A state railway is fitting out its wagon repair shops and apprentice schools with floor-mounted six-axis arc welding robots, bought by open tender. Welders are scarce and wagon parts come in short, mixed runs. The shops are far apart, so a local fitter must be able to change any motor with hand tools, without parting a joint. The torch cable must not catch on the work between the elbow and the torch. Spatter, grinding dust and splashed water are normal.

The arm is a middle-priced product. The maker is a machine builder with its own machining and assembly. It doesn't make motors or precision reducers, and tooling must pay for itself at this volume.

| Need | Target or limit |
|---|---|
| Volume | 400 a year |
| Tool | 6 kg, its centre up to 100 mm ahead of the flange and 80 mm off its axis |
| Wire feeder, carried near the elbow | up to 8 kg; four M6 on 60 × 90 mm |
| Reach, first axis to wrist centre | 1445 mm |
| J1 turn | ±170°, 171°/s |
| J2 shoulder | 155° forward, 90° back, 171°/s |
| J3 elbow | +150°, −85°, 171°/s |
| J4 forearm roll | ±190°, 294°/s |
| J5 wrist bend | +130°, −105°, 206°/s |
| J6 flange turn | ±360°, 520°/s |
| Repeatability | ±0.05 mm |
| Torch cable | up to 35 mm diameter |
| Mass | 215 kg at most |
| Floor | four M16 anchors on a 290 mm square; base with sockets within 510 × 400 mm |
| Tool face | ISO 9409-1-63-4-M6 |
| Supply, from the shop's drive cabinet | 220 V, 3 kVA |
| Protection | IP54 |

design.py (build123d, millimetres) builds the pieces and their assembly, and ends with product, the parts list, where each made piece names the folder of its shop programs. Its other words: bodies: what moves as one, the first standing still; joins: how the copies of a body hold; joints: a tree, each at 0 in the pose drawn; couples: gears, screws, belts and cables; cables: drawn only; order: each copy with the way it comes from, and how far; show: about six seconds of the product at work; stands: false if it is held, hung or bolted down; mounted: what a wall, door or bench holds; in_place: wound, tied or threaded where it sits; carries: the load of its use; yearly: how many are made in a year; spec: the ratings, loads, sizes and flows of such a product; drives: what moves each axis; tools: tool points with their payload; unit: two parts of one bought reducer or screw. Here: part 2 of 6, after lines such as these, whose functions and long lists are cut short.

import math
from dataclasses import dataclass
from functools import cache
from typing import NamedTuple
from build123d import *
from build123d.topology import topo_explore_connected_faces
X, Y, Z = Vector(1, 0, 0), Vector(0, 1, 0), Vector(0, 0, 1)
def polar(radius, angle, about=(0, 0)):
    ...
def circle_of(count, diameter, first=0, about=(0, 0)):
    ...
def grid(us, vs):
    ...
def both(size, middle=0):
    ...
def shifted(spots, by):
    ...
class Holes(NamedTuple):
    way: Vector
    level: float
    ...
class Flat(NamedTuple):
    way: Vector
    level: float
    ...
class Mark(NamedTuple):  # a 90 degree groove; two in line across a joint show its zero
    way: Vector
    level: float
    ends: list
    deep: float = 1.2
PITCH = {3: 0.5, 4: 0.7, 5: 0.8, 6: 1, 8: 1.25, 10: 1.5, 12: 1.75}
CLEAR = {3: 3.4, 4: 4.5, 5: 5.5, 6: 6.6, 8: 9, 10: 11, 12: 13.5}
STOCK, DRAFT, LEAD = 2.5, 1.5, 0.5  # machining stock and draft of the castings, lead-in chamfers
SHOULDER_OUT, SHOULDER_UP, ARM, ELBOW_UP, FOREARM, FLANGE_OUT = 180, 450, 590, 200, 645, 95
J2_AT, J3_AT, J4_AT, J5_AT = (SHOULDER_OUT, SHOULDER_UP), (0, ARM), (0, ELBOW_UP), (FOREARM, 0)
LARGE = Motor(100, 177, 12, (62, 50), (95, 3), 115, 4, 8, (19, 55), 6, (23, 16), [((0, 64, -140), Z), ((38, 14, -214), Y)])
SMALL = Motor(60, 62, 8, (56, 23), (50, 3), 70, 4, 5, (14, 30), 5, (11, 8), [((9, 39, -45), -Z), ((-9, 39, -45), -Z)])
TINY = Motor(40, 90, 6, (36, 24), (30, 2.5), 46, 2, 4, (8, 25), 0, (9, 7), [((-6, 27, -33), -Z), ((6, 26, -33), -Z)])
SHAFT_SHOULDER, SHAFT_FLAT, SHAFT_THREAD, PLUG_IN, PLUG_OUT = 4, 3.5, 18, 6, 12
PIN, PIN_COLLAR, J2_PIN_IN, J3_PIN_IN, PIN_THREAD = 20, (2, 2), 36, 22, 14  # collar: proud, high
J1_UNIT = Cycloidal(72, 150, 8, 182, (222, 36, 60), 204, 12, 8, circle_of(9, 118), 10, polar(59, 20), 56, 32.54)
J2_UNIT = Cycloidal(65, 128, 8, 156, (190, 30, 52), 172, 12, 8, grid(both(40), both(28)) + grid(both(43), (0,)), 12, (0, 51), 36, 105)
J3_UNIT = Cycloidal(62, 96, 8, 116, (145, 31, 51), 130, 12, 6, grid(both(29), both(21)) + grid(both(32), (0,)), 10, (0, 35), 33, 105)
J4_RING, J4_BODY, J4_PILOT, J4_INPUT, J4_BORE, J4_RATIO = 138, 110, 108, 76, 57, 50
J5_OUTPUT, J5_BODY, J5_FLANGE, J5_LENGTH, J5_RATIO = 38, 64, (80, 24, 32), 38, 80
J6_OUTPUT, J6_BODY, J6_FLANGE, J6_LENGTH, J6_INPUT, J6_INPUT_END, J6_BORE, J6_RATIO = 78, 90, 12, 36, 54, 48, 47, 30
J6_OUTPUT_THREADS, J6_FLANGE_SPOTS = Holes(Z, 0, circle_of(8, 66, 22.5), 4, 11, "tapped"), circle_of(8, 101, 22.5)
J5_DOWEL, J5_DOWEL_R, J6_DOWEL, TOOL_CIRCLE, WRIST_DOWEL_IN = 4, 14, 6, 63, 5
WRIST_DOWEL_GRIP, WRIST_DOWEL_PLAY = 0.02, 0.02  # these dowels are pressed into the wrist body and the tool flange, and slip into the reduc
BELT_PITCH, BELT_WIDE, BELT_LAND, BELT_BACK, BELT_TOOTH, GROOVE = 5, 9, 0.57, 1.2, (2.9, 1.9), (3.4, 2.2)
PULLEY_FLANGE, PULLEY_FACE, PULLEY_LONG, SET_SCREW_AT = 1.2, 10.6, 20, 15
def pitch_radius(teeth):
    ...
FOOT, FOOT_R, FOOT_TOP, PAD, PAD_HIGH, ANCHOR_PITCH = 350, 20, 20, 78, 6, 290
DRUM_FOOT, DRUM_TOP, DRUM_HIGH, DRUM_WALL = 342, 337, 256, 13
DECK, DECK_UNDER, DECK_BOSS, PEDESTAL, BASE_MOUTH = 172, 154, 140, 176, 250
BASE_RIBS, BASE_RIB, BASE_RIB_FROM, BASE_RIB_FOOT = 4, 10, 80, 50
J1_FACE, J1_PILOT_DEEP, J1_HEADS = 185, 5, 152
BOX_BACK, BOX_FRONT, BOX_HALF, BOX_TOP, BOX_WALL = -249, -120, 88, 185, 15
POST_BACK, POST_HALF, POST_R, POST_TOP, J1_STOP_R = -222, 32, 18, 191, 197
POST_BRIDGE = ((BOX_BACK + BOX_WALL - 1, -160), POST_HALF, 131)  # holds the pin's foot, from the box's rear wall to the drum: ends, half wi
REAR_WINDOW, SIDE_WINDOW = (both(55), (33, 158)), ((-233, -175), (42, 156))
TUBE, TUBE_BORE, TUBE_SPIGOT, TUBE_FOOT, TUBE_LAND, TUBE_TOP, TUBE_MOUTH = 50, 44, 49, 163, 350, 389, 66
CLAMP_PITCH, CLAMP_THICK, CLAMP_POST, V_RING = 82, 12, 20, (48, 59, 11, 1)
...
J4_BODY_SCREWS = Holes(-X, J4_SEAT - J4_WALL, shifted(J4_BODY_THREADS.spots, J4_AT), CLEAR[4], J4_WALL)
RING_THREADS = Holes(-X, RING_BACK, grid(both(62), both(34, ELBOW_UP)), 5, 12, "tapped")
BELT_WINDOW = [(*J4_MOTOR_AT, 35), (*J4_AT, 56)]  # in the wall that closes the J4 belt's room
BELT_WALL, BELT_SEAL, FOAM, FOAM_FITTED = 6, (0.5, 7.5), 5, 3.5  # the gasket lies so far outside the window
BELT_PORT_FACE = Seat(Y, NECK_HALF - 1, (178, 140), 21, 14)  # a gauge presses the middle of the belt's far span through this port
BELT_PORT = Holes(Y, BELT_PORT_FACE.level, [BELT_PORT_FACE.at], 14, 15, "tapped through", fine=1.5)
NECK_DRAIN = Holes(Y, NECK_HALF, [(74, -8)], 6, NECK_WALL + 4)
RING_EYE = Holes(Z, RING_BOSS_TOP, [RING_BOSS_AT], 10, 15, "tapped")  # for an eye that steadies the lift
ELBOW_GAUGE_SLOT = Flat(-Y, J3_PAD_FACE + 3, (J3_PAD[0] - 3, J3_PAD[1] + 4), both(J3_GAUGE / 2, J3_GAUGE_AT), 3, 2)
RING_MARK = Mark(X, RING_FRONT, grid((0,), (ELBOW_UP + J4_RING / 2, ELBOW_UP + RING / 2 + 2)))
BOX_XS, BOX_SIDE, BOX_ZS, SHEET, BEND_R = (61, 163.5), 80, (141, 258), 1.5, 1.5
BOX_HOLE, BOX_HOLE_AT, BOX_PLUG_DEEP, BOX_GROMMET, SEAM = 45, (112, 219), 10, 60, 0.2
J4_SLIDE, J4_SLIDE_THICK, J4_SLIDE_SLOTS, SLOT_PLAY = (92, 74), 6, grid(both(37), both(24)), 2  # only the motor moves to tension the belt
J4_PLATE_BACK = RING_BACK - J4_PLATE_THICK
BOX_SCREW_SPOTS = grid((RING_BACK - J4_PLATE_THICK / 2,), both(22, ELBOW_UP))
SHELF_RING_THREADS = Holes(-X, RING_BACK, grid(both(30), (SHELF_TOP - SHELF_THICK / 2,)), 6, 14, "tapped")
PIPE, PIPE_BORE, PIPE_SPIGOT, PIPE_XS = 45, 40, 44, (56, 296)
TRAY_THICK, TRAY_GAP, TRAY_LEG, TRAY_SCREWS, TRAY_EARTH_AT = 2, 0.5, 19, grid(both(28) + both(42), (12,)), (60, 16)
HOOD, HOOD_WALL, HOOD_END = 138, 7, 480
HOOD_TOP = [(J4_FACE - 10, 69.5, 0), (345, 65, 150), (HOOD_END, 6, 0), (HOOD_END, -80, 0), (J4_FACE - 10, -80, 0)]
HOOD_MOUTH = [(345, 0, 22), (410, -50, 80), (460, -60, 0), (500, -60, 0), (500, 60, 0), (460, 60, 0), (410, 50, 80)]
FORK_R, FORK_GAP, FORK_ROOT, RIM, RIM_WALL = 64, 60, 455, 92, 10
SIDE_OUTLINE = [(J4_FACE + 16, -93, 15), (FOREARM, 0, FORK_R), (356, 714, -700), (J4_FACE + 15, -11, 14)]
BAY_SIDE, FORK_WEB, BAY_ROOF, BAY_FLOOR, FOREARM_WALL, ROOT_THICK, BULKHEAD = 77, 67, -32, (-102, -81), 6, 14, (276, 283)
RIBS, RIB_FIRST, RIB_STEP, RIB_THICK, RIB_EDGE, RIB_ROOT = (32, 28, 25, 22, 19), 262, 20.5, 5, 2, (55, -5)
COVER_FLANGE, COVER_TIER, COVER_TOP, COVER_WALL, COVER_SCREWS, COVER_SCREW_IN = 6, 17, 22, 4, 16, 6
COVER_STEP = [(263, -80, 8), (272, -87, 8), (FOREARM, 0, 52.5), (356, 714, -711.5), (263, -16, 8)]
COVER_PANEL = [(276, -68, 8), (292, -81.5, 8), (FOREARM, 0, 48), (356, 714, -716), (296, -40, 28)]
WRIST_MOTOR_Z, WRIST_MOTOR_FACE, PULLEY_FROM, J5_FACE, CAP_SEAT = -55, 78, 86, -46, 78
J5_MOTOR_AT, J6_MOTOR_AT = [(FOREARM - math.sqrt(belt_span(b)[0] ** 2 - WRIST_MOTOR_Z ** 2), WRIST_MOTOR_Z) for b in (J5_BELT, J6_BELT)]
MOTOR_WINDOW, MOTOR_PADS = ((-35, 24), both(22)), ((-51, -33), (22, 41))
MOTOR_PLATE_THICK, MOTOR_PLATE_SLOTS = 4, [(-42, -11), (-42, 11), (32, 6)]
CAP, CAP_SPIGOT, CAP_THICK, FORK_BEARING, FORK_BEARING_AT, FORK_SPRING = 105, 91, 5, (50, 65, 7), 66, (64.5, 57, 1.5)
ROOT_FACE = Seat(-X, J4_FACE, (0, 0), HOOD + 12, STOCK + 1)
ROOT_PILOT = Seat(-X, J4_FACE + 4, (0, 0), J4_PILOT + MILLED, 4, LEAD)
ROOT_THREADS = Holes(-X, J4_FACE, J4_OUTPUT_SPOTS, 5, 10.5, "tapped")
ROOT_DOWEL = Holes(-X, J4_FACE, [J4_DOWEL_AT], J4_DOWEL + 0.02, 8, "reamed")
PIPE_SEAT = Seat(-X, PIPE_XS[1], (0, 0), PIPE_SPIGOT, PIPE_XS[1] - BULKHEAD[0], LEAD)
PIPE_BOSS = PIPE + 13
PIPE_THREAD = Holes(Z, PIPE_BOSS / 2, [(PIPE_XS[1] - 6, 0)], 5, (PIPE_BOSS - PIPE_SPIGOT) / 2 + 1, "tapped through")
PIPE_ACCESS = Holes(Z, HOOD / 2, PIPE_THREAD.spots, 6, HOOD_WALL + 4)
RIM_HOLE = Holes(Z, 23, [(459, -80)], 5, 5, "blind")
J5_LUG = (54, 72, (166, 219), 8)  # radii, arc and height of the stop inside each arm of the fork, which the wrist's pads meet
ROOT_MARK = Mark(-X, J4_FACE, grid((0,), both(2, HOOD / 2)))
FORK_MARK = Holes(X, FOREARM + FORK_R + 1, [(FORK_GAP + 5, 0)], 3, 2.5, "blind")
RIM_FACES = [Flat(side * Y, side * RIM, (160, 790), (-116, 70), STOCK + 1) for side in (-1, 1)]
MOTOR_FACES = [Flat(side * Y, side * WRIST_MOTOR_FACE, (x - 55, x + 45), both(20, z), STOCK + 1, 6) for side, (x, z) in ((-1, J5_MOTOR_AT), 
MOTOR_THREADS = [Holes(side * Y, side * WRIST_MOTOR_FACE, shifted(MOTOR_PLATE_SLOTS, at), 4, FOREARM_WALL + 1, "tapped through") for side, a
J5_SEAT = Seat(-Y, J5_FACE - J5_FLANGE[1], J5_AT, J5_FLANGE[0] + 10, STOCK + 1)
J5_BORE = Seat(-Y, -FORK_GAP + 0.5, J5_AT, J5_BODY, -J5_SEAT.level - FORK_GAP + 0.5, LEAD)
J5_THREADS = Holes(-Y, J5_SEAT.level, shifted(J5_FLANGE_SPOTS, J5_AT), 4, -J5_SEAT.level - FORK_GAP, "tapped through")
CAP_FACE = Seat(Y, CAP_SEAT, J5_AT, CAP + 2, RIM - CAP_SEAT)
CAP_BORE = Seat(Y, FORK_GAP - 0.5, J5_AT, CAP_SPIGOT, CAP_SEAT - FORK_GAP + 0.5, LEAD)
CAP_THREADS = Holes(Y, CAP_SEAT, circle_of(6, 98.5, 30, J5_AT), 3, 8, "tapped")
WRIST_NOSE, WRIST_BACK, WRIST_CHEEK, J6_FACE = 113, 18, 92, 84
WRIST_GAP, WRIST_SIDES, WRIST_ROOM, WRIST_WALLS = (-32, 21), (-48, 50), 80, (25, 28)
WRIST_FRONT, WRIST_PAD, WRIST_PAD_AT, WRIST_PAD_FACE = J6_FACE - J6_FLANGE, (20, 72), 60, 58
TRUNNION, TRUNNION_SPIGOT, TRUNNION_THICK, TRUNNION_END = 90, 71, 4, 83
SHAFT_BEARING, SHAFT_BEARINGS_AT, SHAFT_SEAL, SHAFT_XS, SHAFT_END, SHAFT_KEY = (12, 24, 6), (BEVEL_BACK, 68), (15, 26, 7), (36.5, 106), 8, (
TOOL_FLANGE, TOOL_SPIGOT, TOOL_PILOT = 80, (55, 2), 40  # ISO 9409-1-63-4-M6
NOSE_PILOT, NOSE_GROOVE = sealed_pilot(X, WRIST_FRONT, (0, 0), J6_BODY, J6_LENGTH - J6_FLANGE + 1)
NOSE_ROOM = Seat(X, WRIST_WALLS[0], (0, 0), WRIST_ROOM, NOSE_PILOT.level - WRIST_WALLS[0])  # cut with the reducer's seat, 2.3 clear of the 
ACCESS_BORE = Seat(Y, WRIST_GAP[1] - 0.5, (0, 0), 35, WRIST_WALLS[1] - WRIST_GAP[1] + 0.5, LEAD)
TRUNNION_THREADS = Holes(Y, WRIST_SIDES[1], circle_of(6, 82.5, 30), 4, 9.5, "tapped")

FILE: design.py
SHAFT_SET_FLAT = Flat(X, SHAFT_FLAT, both(8), (PULLEY_FROM + SET_SCREW_AT - 4, SHAFT_XS[1] + 4), 1)
TRUNNION_SCREWS = Holes(Z, WRIST_SIDES[1] + TRUNNION_THICK, TRUNNION_THREADS.spots, CLEAR[4], TRUNNION_THICK)
CAP_SCREWS = Holes(Z, CAP_SEAT + CAP_THICK, shifted(CAP_THREADS.spots, (-FOREARM, 0)), CLEAR[3], CAP_THICK)
TOOL_SCREWS = Holes(Z, FLANGE_OUT, J6_OUTPUT_THREADS.spots, CLEAR[4], FLANGE_OUT - J6_FACE, head=(7.5, 5))
TOOL_THREADS = Holes(Z, FLANGE_OUT, circle_of(4, TOOL_CIRCLE, 45), 6, FLANGE_OUT - J6_FACE, "tapped through")
TOOL_DOWEL = Holes(Z, FLANGE_OUT, [(TOOL_CIRCLE / 2, 0)], J6_DOWEL + 0.01, FLANGE_OUT - J6_FACE - WRIST_DOWEL_IN + LEAD, "reamed")  # H7, for the tool's pin
J6_DOWEL_SEAT = Holes(Z, FLANGE_OUT, TOOL_DOWEL.spots, J6_DOWEL - WRIST_DOWEL_GRIP, FLANGE_OUT - J6_FACE + 1, "reamed")  # behind it, for the reducer's dowel
TOOL_MARK = Mark(Z, FLANGE_OUT, grid((TOOL_FLANGE / 2 - 3, TOOL_FLANGE / 2 + 2), (0,)), 0.8)

# Sheet pieces
SOCKET_THREADS, POWER_THREADS, PILLAR_THREADS = [Holes(Z, REAR_PLATE_THICK, spots, d, REAR_PLATE_THICK, "tapped through") for spots, d in (
    (shifted(SOCKET_HOLES, SOCKET_AT), 3), (shifted(POWER_HOLES, POWER_AT), 4), (circle_of(2, CLAMP_PITCH, 90, BASE_CLAMP_AT), 5))]
PILLAR_THREAD = Holes(Z, PILLAR[1], [(0, 0)], 5, 12, "blind")
STANDOFF_HOLES = Holes(Z, HATCH_THICK, shifted(BOARD_HOLES, BOARD_AT) + shifted(BATTERY_EARS, BATTERY_AT), STANDOFF_HOLE, HATCH_THICK)
WRIST_MOTOR_THREADS = Holes(Z, MOTOR_PLATE_THICK, circle_of(4, TINY.circle, 45), TINY.bolt, MOTOR_PLATE_THICK, "tapped through")
J4_SLIDE_THREADS = Holes(Z, J4_SLIDE_THICK, circle_of(4, SMALL.circle, 45), SMALL.bolt, J4_SLIDE_THICK, "tapped through")
BOX_DEPTHS = [BOX_XS[1] - BOX_XS[0]] * 2 + [J4_PLATE_BACK - 0.5 - BOX_XS[0]]  # the sides lap over the J4 motor plate
BOX_HOLES = [Holes(side * X, side * BOX_SIDE, [(z, x - BOX_XS[0]) for x, z in spots], d, SHEET) for side, spots, d in ((-1, [BOX_HOLE_AT], BOX_HOLE), (-1, BOX_SCREW_SPOTS, CLEAR[4]), (1, BOX_SCREW_SPOTS, CLEAR[4]))]
TRAY_HOLES = Holes(Y, TRAY_THICK, TRAY_SCREWS, CLEAR[3], TRAY_THICK, sink=6.8)  # the lead guides slide over their heads

# Harness: each cable's diameter, and its place in its row of the clamps. The two rows pass the J1 tube as they lie
BRANCH, BRANCH_R, EARTH_WIRE, BEND, ROWS = 5, 25.5, 3.5, 3.3, both(6.5)
TRUNK_ROW = {"J3 encoder": (6, -17), "wrist power": (11, -7), "wrist encoders": (10, 5.5), "J3 power": (8, 16)}
MOTOR_ROW = {"earth": (EARTH_WIRE, -18), "J1 encoder": (6, -11.5), "J1 power": (9, -2.5), "J2 power": (9, 8), "J2 encoder": (6, 17)}
BUNDLE = {name: (d, (u, v)) for row, v in zip((TRUNK_ROW, MOTOR_ROW), ROWS) for name, (d, u) in row.items()}
# Each clamp is split through its row. Two screws across the cables draw it shut, and its grooves are so much under their cables' size
CLAMP_GRIP, CLAMP_MOUTH, CLAMP_EAR, INSERT = 0.5, 2, 6, (5, 8)
JAW_HALF, JAW_SHOULDER, JAW_BACK, JAW_SCREWS = 33, 9, (12, 18), both(27)
HOSE_JAW, HOSE_JAW_SCREWS = 56, both(19.5)
# Where each cable leaves its socket's back, and how far it runs straight from there and before the clamp
SOCKET_EXITS = {"J2 power": ((3, -22), 15, 15), "J3 power": ((-12, -36), 13, 27), "J1 power": ((3, -10), 15, 15), "wrist power": ((-8, -12), 15, 15), "earth": ((3, 16), 14, 16),
                "J2 encoder": ((8, -11), 18, 8), "wrist encoders": ((-7, -6), 12, 13), "J1 encoder": ((11, 10), 17, 15), "J3 encoder": ((0, 12), 15, 17)}
BASE_LOOP, BASE_LOOP_BEND = [(-100, *BASE_CLAMP_AT), (-40, -100, 70), (100, -100, 48), (100, 100, 48), (-100, 100, 48), (-100, 0, 48), (0, 0, 48), (0, 0, J1_HEADS)], 49
# The arm's cables share a slit corrugated conduit, which is clamped on a mast and on the arm. It stands in a bow of its own stiffness over all of J2,
# and with the arm right back it stays 140 above the J1 stop. Its corners on the turret, and the cables' places in it
HOSE, HOSE_BEND, HOSE_OUT, HOSE_RISE, HOSE_LOOP, HOSE_FALL = 28, 85, 2, 91, [(-322, 49, 789), (-136, 191, 500)], 30
HOSE_SPOTS = {"J3 encoder": (0.5, -7.5), "wrist power": (-6, 0), "wrist encoders": (6, 0), "J3 power": (0.5, 7.5), "earth": (-5.5, -8)}
HOSE_CLAMP, HOSE_CLAMP_PITCH, HOSE_CLAMP_AT, HOSE_LEAN = (59, 30, 21), 40, (15, 101), 28  # DIN 3015-1, group 4
MAST_THICK, MAST_EDGE = 4, -39
MAST_FOOT = [(47, MAST_EDGE + 2 * MAST_THICK), (47, 15, 6), (-27, 42, 8), (-44, 38, 8), (-50, -29, 6), (-12, -29), (-12, MAST_EDGE + 2 * MAST_THICK)]
MAST_LEG = [(-12, 2 * MAST_THICK), (-12, 96, 6), (42, 124, 6), (47, 2 * MAST_THICK)]
MAST_HOLES = Holes(Z, MAST_THICK, [polar(*post) for post in MAST_POSTS], CLEAR[5], MAST_THICK)
MAST_THREADS = Holes(Z, MAST_THICK, circle_of(2, CLAMP_PITCH), 5, MAST_THICK, "tapped through")
MAST_SCREWS = Holes(-Y, MAST_EDGE, circle_of(2, HOSE_CLAMP_PITCH, HOSE_LEAN, HOSE_CLAMP_AT), CLEAR[6], MAST_THICK)


# Features

def point(way, level, spot):
    u, v = spot
    return Vector(level, u, v) if way.X else Vector(u, level, v) if way.Y else Vector(u, v, level)


def plane(way, level=0, spot=(0, 0)):
    return Plane(point(way, level, spot), x_dir=Y if way.X else X, z_dir=way)


def laid(face, way, level):
    """An outline of (u, v) set at that level, looking along way."""
    face = (Plane.YZ.offset(level) if way.X else Plane.XZ.offset(-level) if way.Y else Plane.XY.offset(level)) * face
    return face if face.normal_at().dot(way) > 0 else -face


def pull(face, axis, start, end, draft=0, mode=Mode.ADD):
    """Extrudes an outline along an axis from one level to another; it narrows by the draft."""
    way = axis * math.copysign(1, end - start)
    prism = Solid.extrude(laid(face, way, start), axis * (end - start))
    if draft:
        prism = prism.draft([f for f in prism.faces() if abs(f.normal_at().dot(way)) < 0.5], plane(way, start), draft)
    add(prism, mode=mode)


def rod(d, axis, start, end, at=(0, 0), draft=0, mode=Mode.ADD):
    length, foot = abs(end - start), (Align.CENTER, Align.CENTER, Align.MIN)
    with Locations(plane(axis * math.copysign(1, end - start), start, at)):
        if draft:
            return Cone(d / 2, d / 2 - length * math.tan(math.radians(draft)), length, align=foot, mode=mode)
        return Cylinder(d / 2, length, align=foot, mode=mode)


def block(xs, ys, zs, mode=Mode.ADD):
    with Locations((min(xs), min(ys), min(zs))):
        return Box(*(abs(b - a) for a, b in (xs, ys, zs)), align=Align.MIN, mode=mode)


def turn(profile, axis=Z, at=(0, 0), mode=Mode.ADD):
    """Revolves a half section of (radius, level) or (radius, level, corner radius)."""
    base = plane(axis, 0, at)
    return revolve(Plane(base.origin, x_dir=base.x_dir, z_dir=base.x_dir.cross(axis)) * rounded(profile), Axis(base.origin, axis), mode=mode)


def rounded(corners):
    """A polygon of (u, v) or (u, v, corner radius)."""
    edges, ends = [], []
    for a, b, c in zip(corners[-1:] + corners[:-1], corners, corners[1:] + corners[:1]):
        p, r = Vector(*b[:2]), b[2] if len(b) > 2 else 0
        back, on = (Vector(*a[:2]) - p).normalized(), (Vector(*c[:2]) - p).normalized()
        half = math.radians(back.get_angle(on)) / 2
        ends.append((p + back * r / math.tan(half), p + on * r / math.tan(half)))
        if r:
            edges.append(Edge.make_three_point_arc(ends[-1][0], p + (back + on).normalized() * (r / math.sin(half) - r), ends[-1][1]))
    edges += [Edge.make_line(a[1], b[0]) for a, b in zip(ends, ends[1:] + ends[:1]) if (a[1] - b[0]).length > 1e-6]
    return upright(edges)


def upright(edges):
    face = Face(Wire(edges))
    return face if face.normal_at().Z > 0 else -face


def disc(d, at=(0, 0)):
    return Pos(*at) * Face(Wire.make_circle(d / 2))


def discs(d, spots):
    return [disc(d, at) for at in spots]


def oblong(us, vs, r=0):
    return rounded([(us[0], vs[0], r), (us[1], vs[0], r), (us[1], vs[1], r), (us[0], vs[1], r)])


def centred(size, r=0):
    return oblong(both(size[0] / 2), both(size[1] / 2), r)


def wrapped(circles, grow=0):
    """The outline that runs anticlockwise round circles (u, v, radius), grown all round."""
    circles, normals, edges = [(u, v, r + grow) for u, v, r in circles], [], []
    for (u, v, r), (p, q, s) in zip(circles, circles[1:] + circles[:1]):
        normals.append(math.degrees(math.atan2(q - v, p - u) - math.acos((r - s) / math.hypot(p - u, q - v))))
        edges.append(Edge.make_line(polar(r, normals[-1], (u, v)), polar(s, normals[-1], (p, q))))
    for (u, v, r), a, b in zip(circles, normals[-1:] + normals[:-1], normals):
        sweep = (b - a) % 360 if r > 0 else -((a - b) % 360)
        edges.append(Edge.make_three_point_arc(*(polar(r, a + k * sweep / 2, (u, v)) for k in range(3))))
    return upright(edges)


def slot(length, width, at, angle=0):
    return wrapped([(*polar((length - width) / 2, angle + k, at), width / 2) for k in (0, 180)])


def ridge(start, end, half):
    """An oblong from start to end along u, whose ends have draft both ways from v = 0."""
    lean = half * math.tan(math.radians(1.1))
    return rounded([(start, 0), (start + lean, -half), (end - lean, -half), (end, 0), (end - lean, half), (start + lean, half)])


def sector(radii, arc, about=(0, 0)):
    inner, outer = ([polar(r, a, about) for a in (arc[0], sum(arc) / 2, arc[1])] for r in radii)
    return Face(Wire([Edge.make_three_point_arc(*inner), Edge.make_line(inner[2], outer[2]), Edge.make_three_point_arc(*outer), Edge.make_line(outer[0], inner[0])]))


def level_edges(part, axis, level):
    return part.edges().filter_by(lambda e: all(abs((e @ t).dot(axis) - level) < 1e-4 for t in (0, 0.3, 1)))


def pitch_of(holes):
    return holes.fine or PITCH.get(holes.d, 0)


def drill_depth(holes):
    """Of the full diameter: a tap has three pitches of hole under its tip."""
    return holes.depth + {"tapped": 3 * pitch_of(holes), "reamed": 2}.get(holes.kind, 0)


def drill_size(holes):
    return round(holes.d - (pitch_of(holes) if holes.kind.startswith("tapped") else 0.2 * (holes.kind == "reamed")) + 0.001, 1)


def drill(*patterns):
    for holes in patterns:
        r, core, deep = holes.d / 2, drill_size(holes) / 2, drill_depth(holes)
        mouth = [(r, 0)]
        if holes.head:
            mouth = [(holes.head[0] / 2, 0), (holes.head[0] / 2, -holes.head[1]), (r, -holes.head[1])]
        if holes.sink:
            mouth = [(holes.sink / 2, 0), (r, r - holes.sink / 2)]
        end = [(core, -holes.depth), (core, -deep)] if deep > holes.depth else []
        tip = 0 if holes.kind in ("clear", "tapped through") else core / math.tan(math.radians(holes.point / 2))
        bit = Solid.revolve(Plane.XZ * rounded([(0, 0), *mouth, (r, -holes.depth), *end, (0, -deep - tip)]), 360, Axis.Z)
        add([plane(holes.way, holes.level, spot) * bit for spot in holes.spots], mode=Mode.SUBTRACT)


def bore(*seats):
    for seat in seats:
        r, top = seat.d / 2, seat.depth
        mouth = [(r, top - seat.lead), (r + seat.lead, top)] if seat.lead else [(r, top)]
        add(plane(seat.way, seat.level, seat.at) * Solid.revolve(Plane.XZ * rounded([(seat.core / 2, 0), (r, 0), *mouth, (seat.core / 2, top)]), 360, Axis.Z), mode=Mode.SUBTRACT)


def mill(*flats):
    for flat in flats:
        extrude(laid(oblong(flat.us, flat.vs, flat.r), flat.way, flat.level), flat.depth, mode=Mode.SUBTRACT)


def engrave(*marks):
    for mark in marks:
        (a, b), r = (point(mark.way, mark.level, end) - mark.way * mark.deep for end in mark.ends), mark.deep + 1
        side = mark.way.cross(b - a).normalized()
        groove = Solid.extrude(Face(Wire.make_polygon([a, a + (mark.way + side) * r, a + (mark.way - side) * r])), b - a)
        add([groove, *[Solid.make_cone(0, r, r, Plane(end, x_dir=side, z_dir=mark.way)) for end in (a, b)]], mode=Mode.SUBTRACT)


def tube(outer, inner, start, end, mode=Mode.ADD):
    turn([(inner / 2, start), (outer / 2, start), (outer / 2, end), (inner / 2, end)], mode=mode)


def inner_corners(part, where):
    """The sharp inside edges that lie where the test says."""
    found = []
    for edge in part.edges().filter_by(lambda e: all(where(e @ t) for t in (0, 0.5, 1))):
        faces = [Face(f) for f in topo_explore_connected_faces(edge, part.part)]
        if len(faces) == 2:
            p = edge @ 0.5
            a, b = (f.normal_at(p) for f in faces)
            if a.get_angle(b) > 20 and part.part.is_inside(p + (a - b).normalized() * 0.3):
                found.append(edge)
    return found


def spur(teeth):
    """Involute outline, 20 degrees, with a tooth on +x."""
    pitch = GEAR_MODULE * teeth / 2
    base, root, tip = pitch * math.cos(math.radians(20)), pitch - 1.25 * GEAR_MODULE, pitch + GEAR_MODULE
    radii = [max(base, root) + (tip - max(base, root)) * k / 5 for k in range(6)]
    flank = [(r, tooth_half_angle(r, pitch, teeth)) for r in radii]
    edges = []
    for k in range(teeth):
        middle, step = k * 360 / teeth, 360 / teeth
        for side in (-1, 1):
            edges.append(Edge.make_spline([Vector(*polar(r, middle + side * a)) for r, a in flank]))
            if base > root:
                edges.append(Edge.make_line(polar(root, middle + side * flank[0][1]), polar(base, middle + side * flank[0][1])))
        edges.append(Edge.make_three_point_arc(*(polar(tip, middle + side * flank[-1][1]) for side in (-1, 0, 1))))
        edges.append(Edge.make_three_point_arc(*(polar(root, middle + a) for a in (flank[0][1], step / 2, step - flank[0][1]))))
    return upright(edges)


def tooth_half_angle(r, pitch, teeth):
    involute = lambda a: math.tan(a) - a
    pressure = math.radians(20)
    return math.degrees(math.pi / (2 * teeth) - BACKLASH / (2 * pitch) + involute(pressure) - involute(math.acos(min(pitch * math.cos(pressure) / r, 1))))


def grooves(teeth):
    """Of an HTD 5M pulley, the first on +x."""
    outer, (wide, deep) = pitch_radius(teeth) - BELT_LAND, GROOVE
    return Sketch([slot(2 * wide, wide, polar(outer - deep + wide, a), a) for a in (k * 360 / teeth for k in range(teeth))])

# Castings: each has its outer body with the machining stock, the room that its cores leave, and its machining

@cache
def base_body():
    with BuildPart() as body:
        pull(oblong(*[(-FOOT / 2, FOOT / 2 + STOCK)] * 2, FOOT_R), Z, FOOT_TOP, PAD_HIGH, DRAFT)
        for x, y in grid(*[both((FOOT - PAD) / 2 - 0.5)] * 2):  # feet
            pull(oblong(both(PAD / 2, x), both(PAD / 2, y), FOOT_R), Z, PAD_HIGH, -STOCK, DRAFT)
        turn([(0, FOOT_TOP), (DRUM_FOOT / 2 + 3.5, FOOT_TOP), (DRUM_FOOT / 2, FOOT_TOP + 3, 3), (DRUM_TOP / 2 - 1.5, DRUM_HIGH, 2), (0, DRUM_HIGH)])
        with BuildPart() as box:  # connector box and stop post
            pull(oblong((BOX_BACK - STOCK - 3, BOX_FRONT), both(BOX_HALF), 10), Z, FOOT_TOP, BOX_TOP, 1)
            fillet(level_edges(box, Z, BOX_TOP), 6)
            pull(oblong((POST_BACK - 1, BOX_FRONT - 30), both(POST_HALF + 1), POST_R), Z, BOX_TOP, POST_TOP + STOCK, DRAFT)
            fillet(inner_corners(box, lambda p: True), 3)
        well, top = DRUM_TOP / 2 - DRUM_WALL, BASE_TOP.level + STOCK  # the reducer's well
        turn([(0, DRUM_HIGH + 1), (well, DRUM_HIGH + 1), (well - 3, DECK, 6), (PEDESTAL / 2 + 1, DECK, 5), (PEDESTAL / 2, top), (0, top)], mode=Mode.SUBTRACT)
        rod(DRAIN_RIB, Y, J1_PORT_AT[1], well + 2, BASE_DRAIN.spots[0])
    return body.part


@cache
def base_room():
    wall, boss = DRUM_FOOT / 2 - DRUM_WALL, J1_HEADS - STOCK
    with BuildPart() as room:
        turn([(0, -STOCK), (BASE_MOUTH / 2, -STOCK), (BASE_MOUTH / 2, FOOT_TOP, 4), (wall, FOOT_TOP, 6), (wall - 2, DECK_UNDER, 8), (DECK_BOSS / 2 + 4, DECK_UNDER, 4), (DECK_BOSS / 2, boss), (0, boss)])
        rib = laid(rounded([(BASE_RIB_FROM, DECK_UNDER + 1), (wall + 3, DECK_UNDER + 1), (wall + 3, BASE_RIB_FOOT), (wall - 12, BASE_RIB_FOOT + 10, 20),
                            (wall - 25, DECK_UNDER - 25, 20), (BASE_RIB_FROM, DECK_UNDER - 10)]), Y, -BASE_RIB / 2)
        for k in range(BASE_RIBS):  # ribs under the deck
            extrude(rib.rotate(Axis.Z, (k + 0.5) * 360 / BASE_RIBS), BASE_RIB, mode=Mode.SUBTRACT)
        rod(DRAIN_RIB, Y, J1_PORT_AT[1], wall + 3, BASE_DRAIN.spots[0], mode=Mode.SUBTRACT)
        with BuildPart() as box:
            back, foot, top = BOX_BACK + BOX_WALL, FOOT_TOP + 10, BOX_TOP - 12
            pull(rounded([(back, foot), (BOX_FRONT, foot), (BOX_FRONT, DECK_UNDER - 8), (-DRUM_FOOT / 2 - 1, DECK_UNDER - 8, 8), (-DRUM_FOOT / 2 - 1, top), (back, top)]), Y, *both(BOX_HALF - BOX_WALL - 4))
            fillet(box.edges().filter_by(Axis.Y, reverse=True), 4)
        pull(oblong(*REAR_WINDOW, 10), X, BOX_BACK + 20, BOX_BACK - 10)
        pull(oblong((-BOX_HALF, EARTH_AT[0] + EARTH_LUG[0] / 2), (EARTH_AT[1] - EARTH_LUG[1] / 2, BOX_TOP), 6), X, EARTH_FACE.level - STOCK, EARTH_FACE.level + 18, mode=Mode.SUBTRACT)
        xs, half, under = POST_BRIDGE
        bridge = [(half, under, 8), (half, top, 8), (half + 10, top, 0), (half + 10, BOX_TOP, 0)]
        pull(rounded(bridge + [(-y, z, r) for y, z, r in bridge[::-1]]), X, *xs, mode=Mode.SUBTRACT)
        pull(oblong(*SIDE_WINDOW, 10), Y, -BOX_HALF + 28, -BOX_HALF - 5)
        turn([(0, boss - 1), (TUBE_MOUTH / 2, boss - 1), (TUBE_BORE / 2, TUBE_FOOT - 6, 8), (TUBE_BORE / 2, J1_FACE + 10), (0, J1_FACE + 10)])  # bell mouth for the harness
    return room.part


def make_base():
    with BuildPart() as base:
        add(base_body())
        add(base_room(), mode=Mode.SUBTRACT)
        mill(*BASE_FEET, *BASE_DATUMS, POST_FACE, REAR_FACE, EARTH_FACE, SIDE_RECESS)
        bore(BASE_TOP, BASE_PILOT, BASE_GROOVE, BASE_RIM_GROOVE, BASE_PORT_GROOVE, TUBE_SEAT, BASE_SCREW_FACE, BASE_LID_SEAT, POST_SEAT)
        drill(BASE_ANCHORS, BASE_DOWELS, BASE_EYES, BASE_LID_THREADS, EARTH_THREAD, BASE_SCREWS, BASE_DOWEL, POST_THREAD, REAR_THREADS, SIDE_THREADS)
        drill(BASE_PORT, BASE_DRAIN_WAY, BASE_DRAIN)
        engrave(BASE_MARK)
    return base.part


@cache
def turret_body():
    top = SKIRT_UNDER + SKIRT_THICK
    with BuildPart() as body:
        turn([(0, J1_SEAT - STOCK), (SKIRT_BOSS / 2, J1_SEAT - STOCK), (SKIRT_BOSS / 2 + 1, SKIRT_UNDER - 2, 4), (SKIRT / 2, SKIRT_UNDER, 2), (SKIRT / 2, top, 2), (COLLAR / 2, top + 2, 3),
              (COLLAR / 2, COLLAR_TOP - 2, 2), (CUP / 2, COLLAR_TOP, 3), (CUP / 2, CUP_TOP), (0, CUP_TOP)])  # skirt, collar and cup
        pull(rounded(CUP_RIM), Y, -CUP, CUP, mode=Mode.SUBTRACT)
        pull(rounded([(BARREL_FAR - 12, FAR_RIM, 16), (CUP, FAR_RIM), (CUP, CUP_TOP + 1), (BARREL_FAR - 12, CUP_TOP + 1)]), X, -CUP, CUP, mode=Mode.SUBTRACT)
        pull(rounded([(CHEEK, CHEEK_FROM, 10), (CHEEK, CUP_TOP + 1), (-CUP, CUP_TOP + 1), (-CUP, CHEEK_FROM - 50), (4 - CUP / 2, CHEEK_FROM - 1, 8)]), X, -CUP, CUP, mode=Mode.SUBTRACT)  # flat cheek that the arm passes
        fillet(level_edges(body, Y, CHEEK).filter_by(Axis.Z).sort_by(Axis.X)[0], 12)
        rod(2 * LUG_SWEEP, Y, -CUP / 2 - 1, STOP_PAD_FACE + 2, J2_AT, DRAFT, Mode.SUBTRACT)
        loft([laid(rounded([(LEGS_BACK, -half), (front - half / 30, -half, 4), (front, 0), (front - half / 30, half, 4), (LEGS_BACK, half)]), Z, z) for z, front, half in LEGS], ruled=True)
        for end in (J2_SEAT - STOCK, BARREL_FAR):  # J2 barrel
            rod(BARREL + 1, Y, 0, end, J2_AT, 1)
        pull(sector((BARREL / 2 - 5, STOP_PAD + 1), STOP_PAD_ARC, J2_AT), Y, 0, STOP_PAD_FACE - STOCK, 1)
        for side, end in zip((-1, 1), TOP_LUG[1]):  # nose with the J1 stop lug, and the lug on top
            pull(rounded([(NOSE_ROOT[0], top - 4), (SKIRT / 2 - 4, top - 4), (SKIRT / 2 - 4, NOSE_UNDER), (NOSE, NOSE_UNDER), (NOSE, NOSE_ROOT[1]), NOSE_ROOT]), Y, 0, side * NOSE_HALF, DRAFT)
            pull(oblong(TOP_LUG[0], (SHOULDER_UP + 85, TOP_LUG[2] + STOCK), 8), Y, 0, end, DRAFT)
        rod(J1_LUG, Z, J1_LUG_UNDER, NOSE_UNDER + 1, (J1_STOP_R - 1, 0))
        for xs, face in COLLAR_PADS:
            pull(oblong(xs, (top - 2, COLLAR_TOP + 1), 2), Y, -70, face, DRAFT)
        pull(slot((SKIRT - COLLAR) / 2, SKIRT_RIB[0], polar((SKIRT + COLLAR) / 4 - 6, SKIRT_RIB_ANGLE), SKIRT_RIB_ANGLE), Z, top - 1, top + SKIRT_RIB[1], 10)
        pull(oblong(*ZERO_BLOCK, 2), Y, CHEEK + 8, CHEEK - 6, DRAFT)
        add(cup_room(), mode=Mode.SUBTRACT)
        pull(Pos(J1_MOTOR_AT[0], 0) * rounded(MOTOR_PEDESTAL), Y, *both(LARGE.side / 2 + 3, J1_MOTOR_AT[1]), 1)
    return body.part


@cache
def cup_room():
    """The open cup round the dome of the J1 gears."""
    inner = CUP / 2 - CUP_WALL
    with BuildPart() as room:
        turn([(0, DOME_BOSS_TOP + 2), (DOME_BOSS / 2 - 1, DOME_BOSS_TOP + 2, 4), (DOME_BOSS / 2, DOME_TOP, 3), (DOME / 2 - 1, DOME_TOP, 8), (DOME / 2, CUP_FLOOR, 5), (inner, CUP_FLOOR, 5), (inner, CUP_TOP + 20), (0, CUP_TOP + 20)])
        block(both(CUP), (-CUP, CHEEK + CUP_WALL), (CUP_FLOOR - 1, 2 * CUP_TOP), Mode.SUBTRACT)
        rod(2 * (LUG_SWEEP + CUP_WALL), Y, -CUP, STOP_PAD_FACE + CUP_WALL, J2_AT, mode=Mode.SUBTRACT)
        rod(BARREL + 4, Y, -CUP, BARREL_FAR + 1, J2_AT, mode=Mode.SUBTRACT)
        rod(PIN + 18, Y, -CUP, 0, J2_STOP_THREADS.spots[0], mode=Mode.SUBTRACT)  # boss round a stop's seat
    return room.part


@cache
def turret_rooms():
    """The J1 gear room, the J2 barrel's and that of the legs."""
    pilot, inner = J1_UNIT.body / 2 - STOCK, CUP / 2 - CUP_WALL - 1
    with BuildPart() as gears:
        turn([(0, J1_SEAT - 5), (pilot, J1_SEAT - 5), (pilot, 270, 8), (inner, 282, 8), (inner, CUP_FLOOR - 12, 6), (GEAR_ROOM / 2, CUP_FLOOR - 12, 6), (GEAR_ROOM / 2, GEAR_ROOF, 2),
              (WHEEL_BEARING[1] / 2 - STOCK, GEAR_ROOF), (WHEEL_BEARING[1] / 2 - STOCK, WHEEL_SEAT.level - STOCK), (TUBE / 2 + 3, WHEEL_SEAT.level - STOCK), (TUBE / 2 + 3, DOME_BOSS_TOP + 3), (0, DOME_BOSS_TOP + 3)])
        rod(52, Z, PINION_FOOT - 12, J1_MOTOR_FACE + 6, J1_MOTOR_AT)
    pilot, floor = J2_UNIT.body / 2 - STOCK, J2_MOTOR_FACE + STOCK
    with BuildPart() as barrel:
        turn([(0, J2_SEAT - 5), (pilot, J2_SEAT - 5), (pilot, J2_MOTOR_FACE - 22, 4), (42, J2_MOTOR_FACE - 22, 4), (42, floor), (J2_MOTOR_ROOM / 2 - 1, floor, 5), (J2_MOTOR_ROOM / 2, BARREL_FAR + 1), (0, BARREL_FAR + 1)], Y, J2_AT)
    with BuildPart() as legs:
        loft([laid(oblong((2 * LEGS_BACK, front), both(half), 6), Z, z) for z, front, half in LEG_ROOM], ruled=True)
        rod(CUP - 2, Z, SKIRT_UNDER, CUP_TOP, mode=Mode.SUBTRACT)
        rod(LEG_WINDOW, Y, 0, LEGS[0][2] + 4, LEG_WINDOW_AT)
    return gears.part, barrel.part, legs.part


def make_turret():
    with BuildPart() as turret:
        add(turret_body())
        add(turret_rooms(), mode=Mode.SUBTRACT)
        mill(J1_MOTOR_PAD, TOP_LUG_FACE)
        bore(TURRET_UNDER, TURRET_PILOT, WHEEL_SEAT, WHEEL_RELIEF, TUBE_SEAL_SEAT, J1_MOTOR_PILOT, J1_MOTOR_GROOVE)
        bore(J2_CASE_FACE, J2_CASE_PILOT, J2_MOTOR_PAD, J2_MOTOR_PILOT, J2_MOTOR_GROOVE, *J2_STOP_FACES)
        drill(TURRET_THREADS, J1_MOTOR_THREADS, J1_GREASE, TURRET_CLAMP, NIPPLE_THREAD, NIPPLE_WAY, J2_CASE_THREADS, J2_STOP_THREADS, *COLLAR_HOLES, J2_MOTOR_THREADS)
        engrave(SKIRT_MARK, TOP_LUG_MARK)
    return turret.part


@cache
def arm_body():
    with BuildPart() as body:
        for end in (ARM_FACE, ARM_BACK):
            pull(wrapped(ARM_OUTLINE, 1), Y, ARM_PARTING, end, 2)
        fillet(level_edges(body, Y, ARM_FACE), ARM_EDGE)
        fillet(level_edges(body, Y, ARM_BACK), 3)
        with BuildPart(mode=Mode.SUBTRACT) as pockets:
            pull(wrapped(SHOULDER_POCKET), Y, ARM_FACE - 1, SHOULDER_FLOOR, 9)
            fillet(level_edges(pockets, Y, SHOULDER_FLOOR), 5)
            pull(wrapped(ELBOW_POCKET), Y, ARM_FACE - 1, ELBOW_FLOOR, 7)
            fillet(level_edges(pockets, Y, ELBOW_FLOOR), 4)
        fillet(level_edges(body, Y, ARM_FACE).filter_by(lambda e: wrapped(ARM_OUTLINE, -ARM_EDGE - 1.5).is_inside((e.center().X, e.center().Z))), 2)
        with BuildPart():  # the elbow hub stands higher in its pocket
            rod(ELBOW_HUB, Y, ELBOW_FLOOR + 1, ELBOW_HUB_FLOOR, J3_AT, 7)
            pull(wrapped(ELBOW_POCKET, 2), Y, ARM_FACE, ARM_BACK, mode=Mode.INTERSECT)
        for z, floor, ring, boss in HUB_RINGS:
            rod(ring, Y, floor + 1, floor - RING_PROUD, (0, z), 10)
            rod(boss, Y, floor, floor - 2 * RING_PROUD, (0, z), 10)
        for x, z, angle, face in ARM_PADS:
            pull(slot(PAD_LONG, PAD_WIDE + 1, (x, z), angle), Y, face + 1, face - PAD_PROUD, 8)
        rod(J2_HUB, Y, ARM_BACK - 4, J2_HUB_END + STOCK, draft=2)
        pull(sector(ARM_LUG[:2], ARM_LUG[2]), Y, ARM_BACK - 1, ARM_LUG[3], DRAFT)  # runs against the J2 stops
        for at in J3_STOP_THREADS.spots:
            rod(J3_STOP_BOSS, Y, ARM_PARTING, J3_STOP_THREADS.level + STOCK, at, 1)
        with BuildPart():  # the ear's back, outside the pocket
            turn([(0, ARM_PARTING), (J3_STOP_BOSS / 2, ARM_PARTING), (J3_STOP_BOSS / 2 - 1, ARM_PARTING - 9, 6), (0, ARM_PARTING - 9)], Y, J3_STOP_THREADS.spots[1])
            pull(wrapped(ELBOW_POCKET, 2), Y, ARM_PARTING, ARM_FACE, mode=Mode.SUBTRACT)
        for at in ARM_WINDOWS:
            pull(slot(ARM_CLAMP_PITCH + 20, ARM_WINDOW + 16, at, 90), Y, ARM_BACK - 1, ARM_BACK + 1 + STOCK, 5)
        rod(J3_HUB_ROOM.d - 2 * STOCK, Y, ARM_BACK + 1, J3_HUB_ROOM.level + STOCK, J3_AT, 3, Mode.SUBTRACT)
        rod(60, Y, J2_HUB_END + STOCK + 1, SHOULDER_FLOOR + 12, draft=6, mode=Mode.SUBTRACT)  # grease rooms
        rod(44, Y, J3_FACE + 10, ARM_PARTING, J3_AT, 6, Mode.SUBTRACT)
    return body.part


@cache
def arm_room():
    with BuildPart() as room:
        pull(wrapped(ARM_OUTLINE, -ARM_WALL), Y, ARM_FACE + ARM_WALL, ARM_BACK - ARM_WALL)
        fillet(room.edges().filter_by(Axis.Y, reverse=True), 5)
        pull(wrapped(SHOULDER_POCKET, ARM_WALL + 4), Y, ARM_FACE, SHOULDER_FLOOR + ARM_WALL, mode=Mode.SUBTRACT)
        pull(wrapped(ELBOW_POCKET, ARM_WALL + 4), Y, ARM_FACE, ELBOW_FLOOR + ARM_WALL, mode=Mode.SUBTRACT)
        for at, d in (((0, 0), J2_HUB - 6), (J3_AT, ELBOW_HUB), *((at, J3_STOP_BOSS) for at in J3_STOP_THREADS.spots)):
            rod(d, Y, ARM_FACE, ARM_BACK, at, mode=Mode.SUBTRACT)
        rod(ARM_EARTH_BOSS + 3, Y, ARM_FACE + 1, ARM_EARTH_FACE.level + STOCK, ARM_EARTH_AT, 5, Mode.SUBTRACT)
        block(both(120), (ARM_FACE, ARM_BACK), (-100, 70), Mode.SUBTRACT)
        block(both(120), (ARM_FACE, ARM_BACK), (ARM - 78, ARM + 100), Mode.SUBTRACT)
        for at in ARM_WINDOWS:
            rod(ARM_WINDOW, Y, ARM_BACK - 2 * ARM_WALL, ARM_BACK + 5, at)
    return room.part


def make_upper_arm():
    with BuildPart() as arm:
        add(arm_body())
        add(arm_room(), mode=Mode.SUBTRACT)
        mill(*ARM_CLAMP_FACES, ARM_GAUGE_SLOT)
        bore(J2_HUB_FACE, J2_HUB_PILOT, J3_HUB_ROOM, J3_HUB_PILOT, *HUB_GROOVES, *PORT_GROOVES, *J3_STOP_FACES, ARM_EARTH_FACE)
        drill(*ARM_DOWELS, J3_STOP_THREADS, ARM_CLAMPS, ARM_EARTH_THREAD, J2_HUB_SCREWS, J3_HUB_SCREWS, *HUB_GREASE, *HUB_GREASE_WAYS, *ARM_PAD_THREADS)
        engrave(ARM_MARK)
    return arm.part

@cache
def elbow_body():
    with BuildPart() as body:
        for side in (-1, 1):
            pull(rounded(NECK), Y, 0, side * RING / 2, 1)
        pull(rounded(NECK_FLARE + [(-y, z, r) for y, z, r in NECK_FLARE[::-1]]), X, 0, J4_FACE, mode=Mode.INTERSECT)
        flanks = body.edges().filter_by(lambda e: all(abs((e @ t).Y) > NECK_HALF - 1 for t in (0, 1)))
        fillet(flanks.filter_by(Plane.XY, reverse=True), NECK_EDGE)
        turn([(0, RING_BACK - STOCK), (RING / 2, RING_BACK - STOCK), (RING / 2, RING_FRONT, 3), (0, RING_FRONT)], X, J4_AT)
        for side in (-1, 1):
            pull(rounded(CHIN), Y, 0, side * CHIN_HALF, DRAFT)
        turn([(0, ELBOW_UP + 75), (RING_BOSS / 2, ELBOW_UP + 75), (RING_BOSS / 2, RING_BOSS_TOP, 1.5), (0, RING_BOSS_TOP)], Z, RING_BOSS_AT)
        pull(slot(*RING_PAD, RING_PAD_AT, 90), Y, -55, RING_PAD_FACE, 2)
        rod(J3_BARREL + 2, Y, J3_MOTOR_FACE + STOCK, J3_SEAT - STOCK, draft=1)
        pull(sector(J3_PAD, J3_PAD_ARC), Y, -NECK_HALF + 6, J3_PAD_FACE, DRAFT)  # runs against the J3 stops
        for xs, ys, top in (*ELBOW_LUGS, ELBOW_WEB):
            pull(oblong(xs, (top - 24, top), 2), Y, ys[1], ys[0], DRAFT)
        rod(J3_MOTOR_ROOM, Y, NECK_HALF + 1, J3_MOTOR_FACE + STOCK, mode=Mode.SUBTRACT)
    return body.part


@cache
def elbow_rooms():
    """The open neck, the belt's room behind its wall, the ring, and the J3 barrel's."""
    half, wall, seat = NECK_HALF - NECK_WALL - 1, J4_SEAT - J4_WALL - STOCK, RING_BACK + FOAM_FITTED
    with BuildPart() as neck:
        pull(rounded(NECK_ROOM), Y, -half, half)
        fillet(neck.edges().filter_by(Axis.Y, reverse=True), 4)
        pull(rounded(CHIN_ROOM), Y, *both(CHIN_HALF - NECK_WALL))
        rod(J3_MOTOR_ROOM + 2 * NECK_WALL, Y, -NECK_HALF, NECK_HALF, mode=Mode.SUBTRACT)
        rod(J3_BARREL + 6, Y, -NECK_HALF, J3_MOTOR_FACE + STOCK, mode=Mode.SUBTRACT)
        rod(RING - 10, X, wall, RING_FRONT, J4_AT, mode=Mode.SUBTRACT)
        block((seat, seat + BELT_WALL), both(NECK_HALF), (0, ELBOW_UP), Mode.SUBTRACT)
        pull(wrapped(BELT_WINDOW, BELT_SEAL[1] + 1), X, RING_BACK - 5, seat)
        pull(wrapped(BELT_WINDOW), X, seat, wall)
        turn([(0, wall), (41, wall), (41, J4_SEAT + STOCK), (J4_BODY / 2 - STOCK, J4_SEAT + STOCK), (J4_BODY / 2 - STOCK, J4_SEAT + J4_PILOT_SEAT.depth),
              (J4_RING / 2 + 2.5, J4_SEAT + J4_PILOT_SEAT.depth, 4), (J4_RING / 2 + 2.5, RING_FRONT + 8), (0, RING_FRONT + 8)], X, J4_AT)
    pilot, wall = J3_UNIT.body / 2 - STOCK, J3_MOTOR_FACE - 20
    with BuildPart() as barrel:
        turn([(0, J3_SEAT - 5), (pilot, J3_SEAT - 5), (pilot, wall, 4), (30, wall, 4), (30, J3_MOTOR_FACE + 5), (0, J3_MOTOR_FACE + 5)], Y)
    return neck.part, barrel.part


def make_elbow_housing():
    with BuildPart() as elbow:
        add(elbow_body())
        add(elbow_rooms(), mode=Mode.SUBTRACT)
        bore(J3_CASE_FACE, J3_CASE_PILOT, J3_MOTOR_PAD, J3_MOTOR_PILOT, J3_MOTOR_GROOVE, J4_PILOT_SEAT, RING_FACE, J4_SCREW_FACE, BELT_PORT_FACE)
        drill(J3_CASE_THREADS, RING_PAD_THREADS, J3_MOTOR_THREADS, J3_GREASE, ELBOW_CLAMP_THREADS, J4_BODY_SCREWS, RING_THREADS, SHELF_RING_THREADS, BELT_PORT, NECK_DRAIN, RING_EYE)
        mill(ELBOW_GAUGE_SLOT)
        engrave(RING_MARK)
    return elbow.part


@cache
def cover_spots():
    edge = wrapped(SIDE_OUTLINE, -COVER_SCREW_IN).outer_wire()
    return [(round(p.X, 1), round(p.Y, 1)) for p in (edge @ ((k + 0.15) / COVER_SCREWS) for k in range(COVER_SCREWS))]


def rim_threads(side):
    return Holes(side * Y, side * RIM, cover_spots(), 4, 10.5, "tapped")


def cover_holes(side):
    return Holes(side * Y, side * COVER_FLANGE, cover_spots(), CLEAR[4], COVER_FLANGE, sink=9)


@cache
def forearm_body():
    with BuildPart() as body:
        with BuildPart():  # hood
            for side in (-1, 1):
                pull(rounded(HOOD_TOP), Y, 0, side * HOOD / 2, 1)
            rod(HOOD, X, J4_FACE - STOCK, HOOD_END - 10, mode=Mode.INTERSECT)
        for side, motor, seat, boss in ((-1, J5_MOTOR_AT, J5_SEAT, J5_FLANGE[0] + 6), (1, J6_MOTOR_AT, CAP_FACE, CAP + 8)):
            pull(wrapped(SIDE_OUTLINE, 1.6), Y, 0, side * (RIM + STOCK), 1)
            for k, top in enumerate(RIBS):
                with BuildPart() as rib:
                    xs = both(RIB_THICK / 2 + 1.4, RIB_FIRST + k * RIB_STEP)
                    outline = [RIB_ROOT, (RIM - 3, RIB_ROOT[1]), (RIM - 3, 6 + 1.5 * k), (math.sqrt(HOOD ** 2 / 4 - top ** 2), top + 2), (RIB_ROOT[0], top + 4)]
                    pull(rounded([(side * y, z) for y, z in outline]), X, *xs)
                    pull(ridge(*xs, RIM), Z, *both(HOOD), mode=Mode.INTERSECT)
                    fillet(rib.edges().filter_by(lambda e: e.center().Z > 0 and abs(e.center().Y) > HOOD / 2 and abs((e % 0).X) < 0.5), RIB_EDGE)
            with BuildPart(mode=Mode.SUBTRACT):  # belt pocket
                pull(wrapped(SIDE_OUTLINE, -RIM_WALL), Y, side * (RIM + STOCK), side * FORK_WEB, DRAFT)
                pull(rounded([(0, 0), (0, side * BAY_SIDE), (FORK_ROOT, side * BAY_SIDE, 8), (FORK_ROOT + 14, side * FORK_WEB), (FORK_ROOT + 14, 0)]), Z, -150, 100, mode=Mode.SUBTRACT)
            rod(boss, Y, side * (FORK_WEB - 1), seat.level + side * STOCK, J5_AT, 3)
            for xs in MOTOR_PADS:
                pull(oblong([x + motor[0] for x in xs], both(18, motor[1]), 4), Y, side * (BAY_SIDE - 1), side * (WRIST_MOTOR_FACE + STOCK), 5)
    return body.part


@cache
def forearm_rooms():
    """The torch cable's way through hood and fork, and the motor bay with the root."""
    floor = BAY_ROOF + FOREARM_WALL
    with BuildPart() as way:
        with BuildPart():
            rod(HOOD - 2 * HOOD_WALL - 2, X, BULKHEAD[1], HOOD_END)
            pull(rounded([(x, z - HOOD_WALL, r) for x, z, r in HOOD_TOP[:3]] + [(HOOD_END, floor), (J4_FACE - 10, floor)]), Y, -HOOD, HOOD, mode=Mode.INTERSECT)
            rod(PIPE_BOSS, X, BULKHEAD[1], PIPE_XS[1] + 5, mode=Mode.SUBTRACT)
        pull(rounded(HOOD_MOUTH), Z, 0, 100)
        pull(oblong((FORK_ROOT, FOREARM + 2 * FORK_R), both(FORK_GAP), 12), Z, -120, 100)
        for side, seat in ((-1, J5_BORE), (1, CAP_BORE)):
            pull(sector(J5_LUG[:2], J5_LUG[2], J5_AT), Y, side * FORK_GAP, side * (FORK_GAP - J5_LUG[3]), mode=Mode.SUBTRACT)
            rod(seat.d - 2 * STOCK, Y, 0, side * RIM, J5_AT)
    with BuildPart() as bay:
        back, front = J4_FACE + ROOT_THICK, FORK_ROOT - FOREARM_WALL
        pull(rounded([(back, BAY_FLOOR[0], 8), (front, BAY_FLOOR[1], 6), (front, BAY_ROOF, 4), (back, BAY_ROOF, 4)]), Y, *both(BAY_SIDE - FOREARM_WALL))
        fillet(bay.edges().filter_by(Axis.Y, reverse=True), 2.5)
        root, inner = J4_PILOT / 2 - STOCK, HOOD / 2 - HOOD_WALL - 1
        turn([(0, J4_FACE - 5), (root, J4_FACE - 5), (root, J4_FACE + ROOT_THICK + 1), (inner, J4_FACE + ROOT_THICK + 1, 3), (inner, BULKHEAD[0], 3), (PIPE_BORE / 2, BULKHEAD[0]), (PIPE_BORE / 2, PIPE_XS[1] + 5), (0, PIPE_XS[1] + 5)], X)
        for side, (x, z) in ((-1, J5_MOTOR_AT), (1, J6_MOTOR_AT)):
            pull(oblong([u + x for u in MOTOR_WINDOW[0]], [v + z for v in MOTOR_WINDOW[1]], 3), Y, side * (BAY_SIDE - 2 * FOREARM_WALL), side * (WRIST_MOTOR_FACE + 5))
    return way.part, bay.part


def make_forearm():
    with BuildPart() as forearm:
        add(forearm_body())
        for room in forearm_rooms():
            add(room, mode=Mode.SUBTRACT)
        mill(*RIM_FACES, *MOTOR_FACES)
        bore(ROOT_FACE, ROOT_PILOT, PIPE_SEAT, J5_SEAT, J5_BORE, CAP_FACE, CAP_BORE)
        drill(ROOT_THREADS, ROOT_DOWEL, *MOTOR_THREADS, J5_THREADS, CAP_THREADS, rim_threads(-1), rim_threads(1), PIPE_ACCESS, PIPE_THREAD, RIM_HOLE, FORK_MARK)
        engrave(ROOT_MARK)
    return forearm.part


@cache
def cover_body(side):
    """The flange's underside lies on y = 0."""
    with BuildPart() as cover:
        pull(wrapped(SIDE_OUTLINE, 0.3), Y, -side * STOCK, side * COVER_FLANGE, 2)
        pull(wrapped(COVER_STEP), Y, side * COVER_FLANGE, side * COVER_TIER, 8)
        fillet(level_edges(cover, Y, side * COVER_TIER), 2)
        pull(wrapped(COVER_PANEL, 1), Y, side * (COVER_TIER - 1), side * COVER_TOP, 12)
        fillet(level_edges(cover, Y, side * COVER_TOP), 3)
    return cover.part


@cache
def cover_room(side):
    with BuildPart() as room:
        pull(wrapped(COVER_STEP, -COVER_WALL + 1), Y, -side * (STOCK + 1), side * (COVER_TIER - COVER_WALL), 7)
        fillet(level_edges(room, Y, side * (COVER_TIER - COVER_WALL)), 2)
        pull(wrapped(COVER_PANEL, -COVER_WALL - 1), Y, side * (COVER_TIER - COVER_WALL - 1), side * (COVER_TOP - COVER_WALL), 12)
    return room.part


def cover_face(side):
    return Flat(-side * Y, 0, *RIM_FACES[0][2:4], STOCK + 1)


def belt_cover(side):
    with BuildPart() as cover:
        add(cover_body(side))
        add(cover_room(side), mode=Mode.SUBTRACT)
        mill(cover_face(side))
        drill(cover_holes(side))
    return cover.part


def make_near_cover():
    return belt_cover(-1)


def make_far_cover():
    return belt_cover(1)


@cache
def wrist_body():
    with BuildPart() as body:
        turn([(0, WRIST_BACK - 0.5), (WRIST_NOSE / 2, WRIST_BACK - 0.5, 8), (WRIST_NOSE / 2, WRIST_FRONT + STOCK), (0, WRIST_FRONT + STOCK)], X)
        pull(ridge(WRIST_BACK - 0.4, WRIST_FRONT + STOCK, WRIST_NOSE / 2 + 1), Y, *both(WRIST_NOSE), mode=Mode.INTERSECT)
        for side, inner, outer in zip((-1, 1), WRIST_GAP, WRIST_SIDES):
            cheek = disc(WRIST_CHEEK), both(WRIST_CHEEK), (inner, outer + side * (STOCK + 0.5))
            pad = oblong(both(WRIST_PAD[0] / 2 + 1, WRIST_PAD_AT), both(WRIST_PAD[1] / 2), 9), both(WRIST_PAD[0] / 2, WRIST_PAD_AT), (side * 40, side * WRIST_PAD_FACE)
            for outline, xs, ys in (cheek, pad):
                with BuildPart():
                    for end in both(WRIST_CHEEK / 2 + 1):
                        pull(oblong(xs, ys), Z, 0, end, 1)
                    pull(outline, Y, *both(WRIST_NOSE), mode=Mode.INTERSECT)
    return body.part


@cache
def wrist_room():
    pilot, floor, side, wall = J6_BODY / 2 - STOCK, NOSE_PILOT.level + STOCK, WRIST_ROOM / 2 - STOCK, NOSE_ROOM.level + STOCK
    with BuildPart() as room:
        turn([(0, WRIST_BACK - 1), (J6_BORE / 2, WRIST_BACK - 1), (J6_BORE / 2, wall), (side, wall, 2), (side, floor), (pilot, floor), (pilot, WRIST_FRONT + 5), (0, WRIST_FRONT + 5)], X)
        rod(TRUNNION_SPIGOT - 2 * STOCK, Y, WRIST_WALLS[1] + STOCK, WRIST_SIDES[1] + 10)
        rod(ACCESS_BORE.d - 2 * STOCK, Y, WRIST_GAP[1] - 1, WRIST_WALLS[1] + 5)
    return room.part
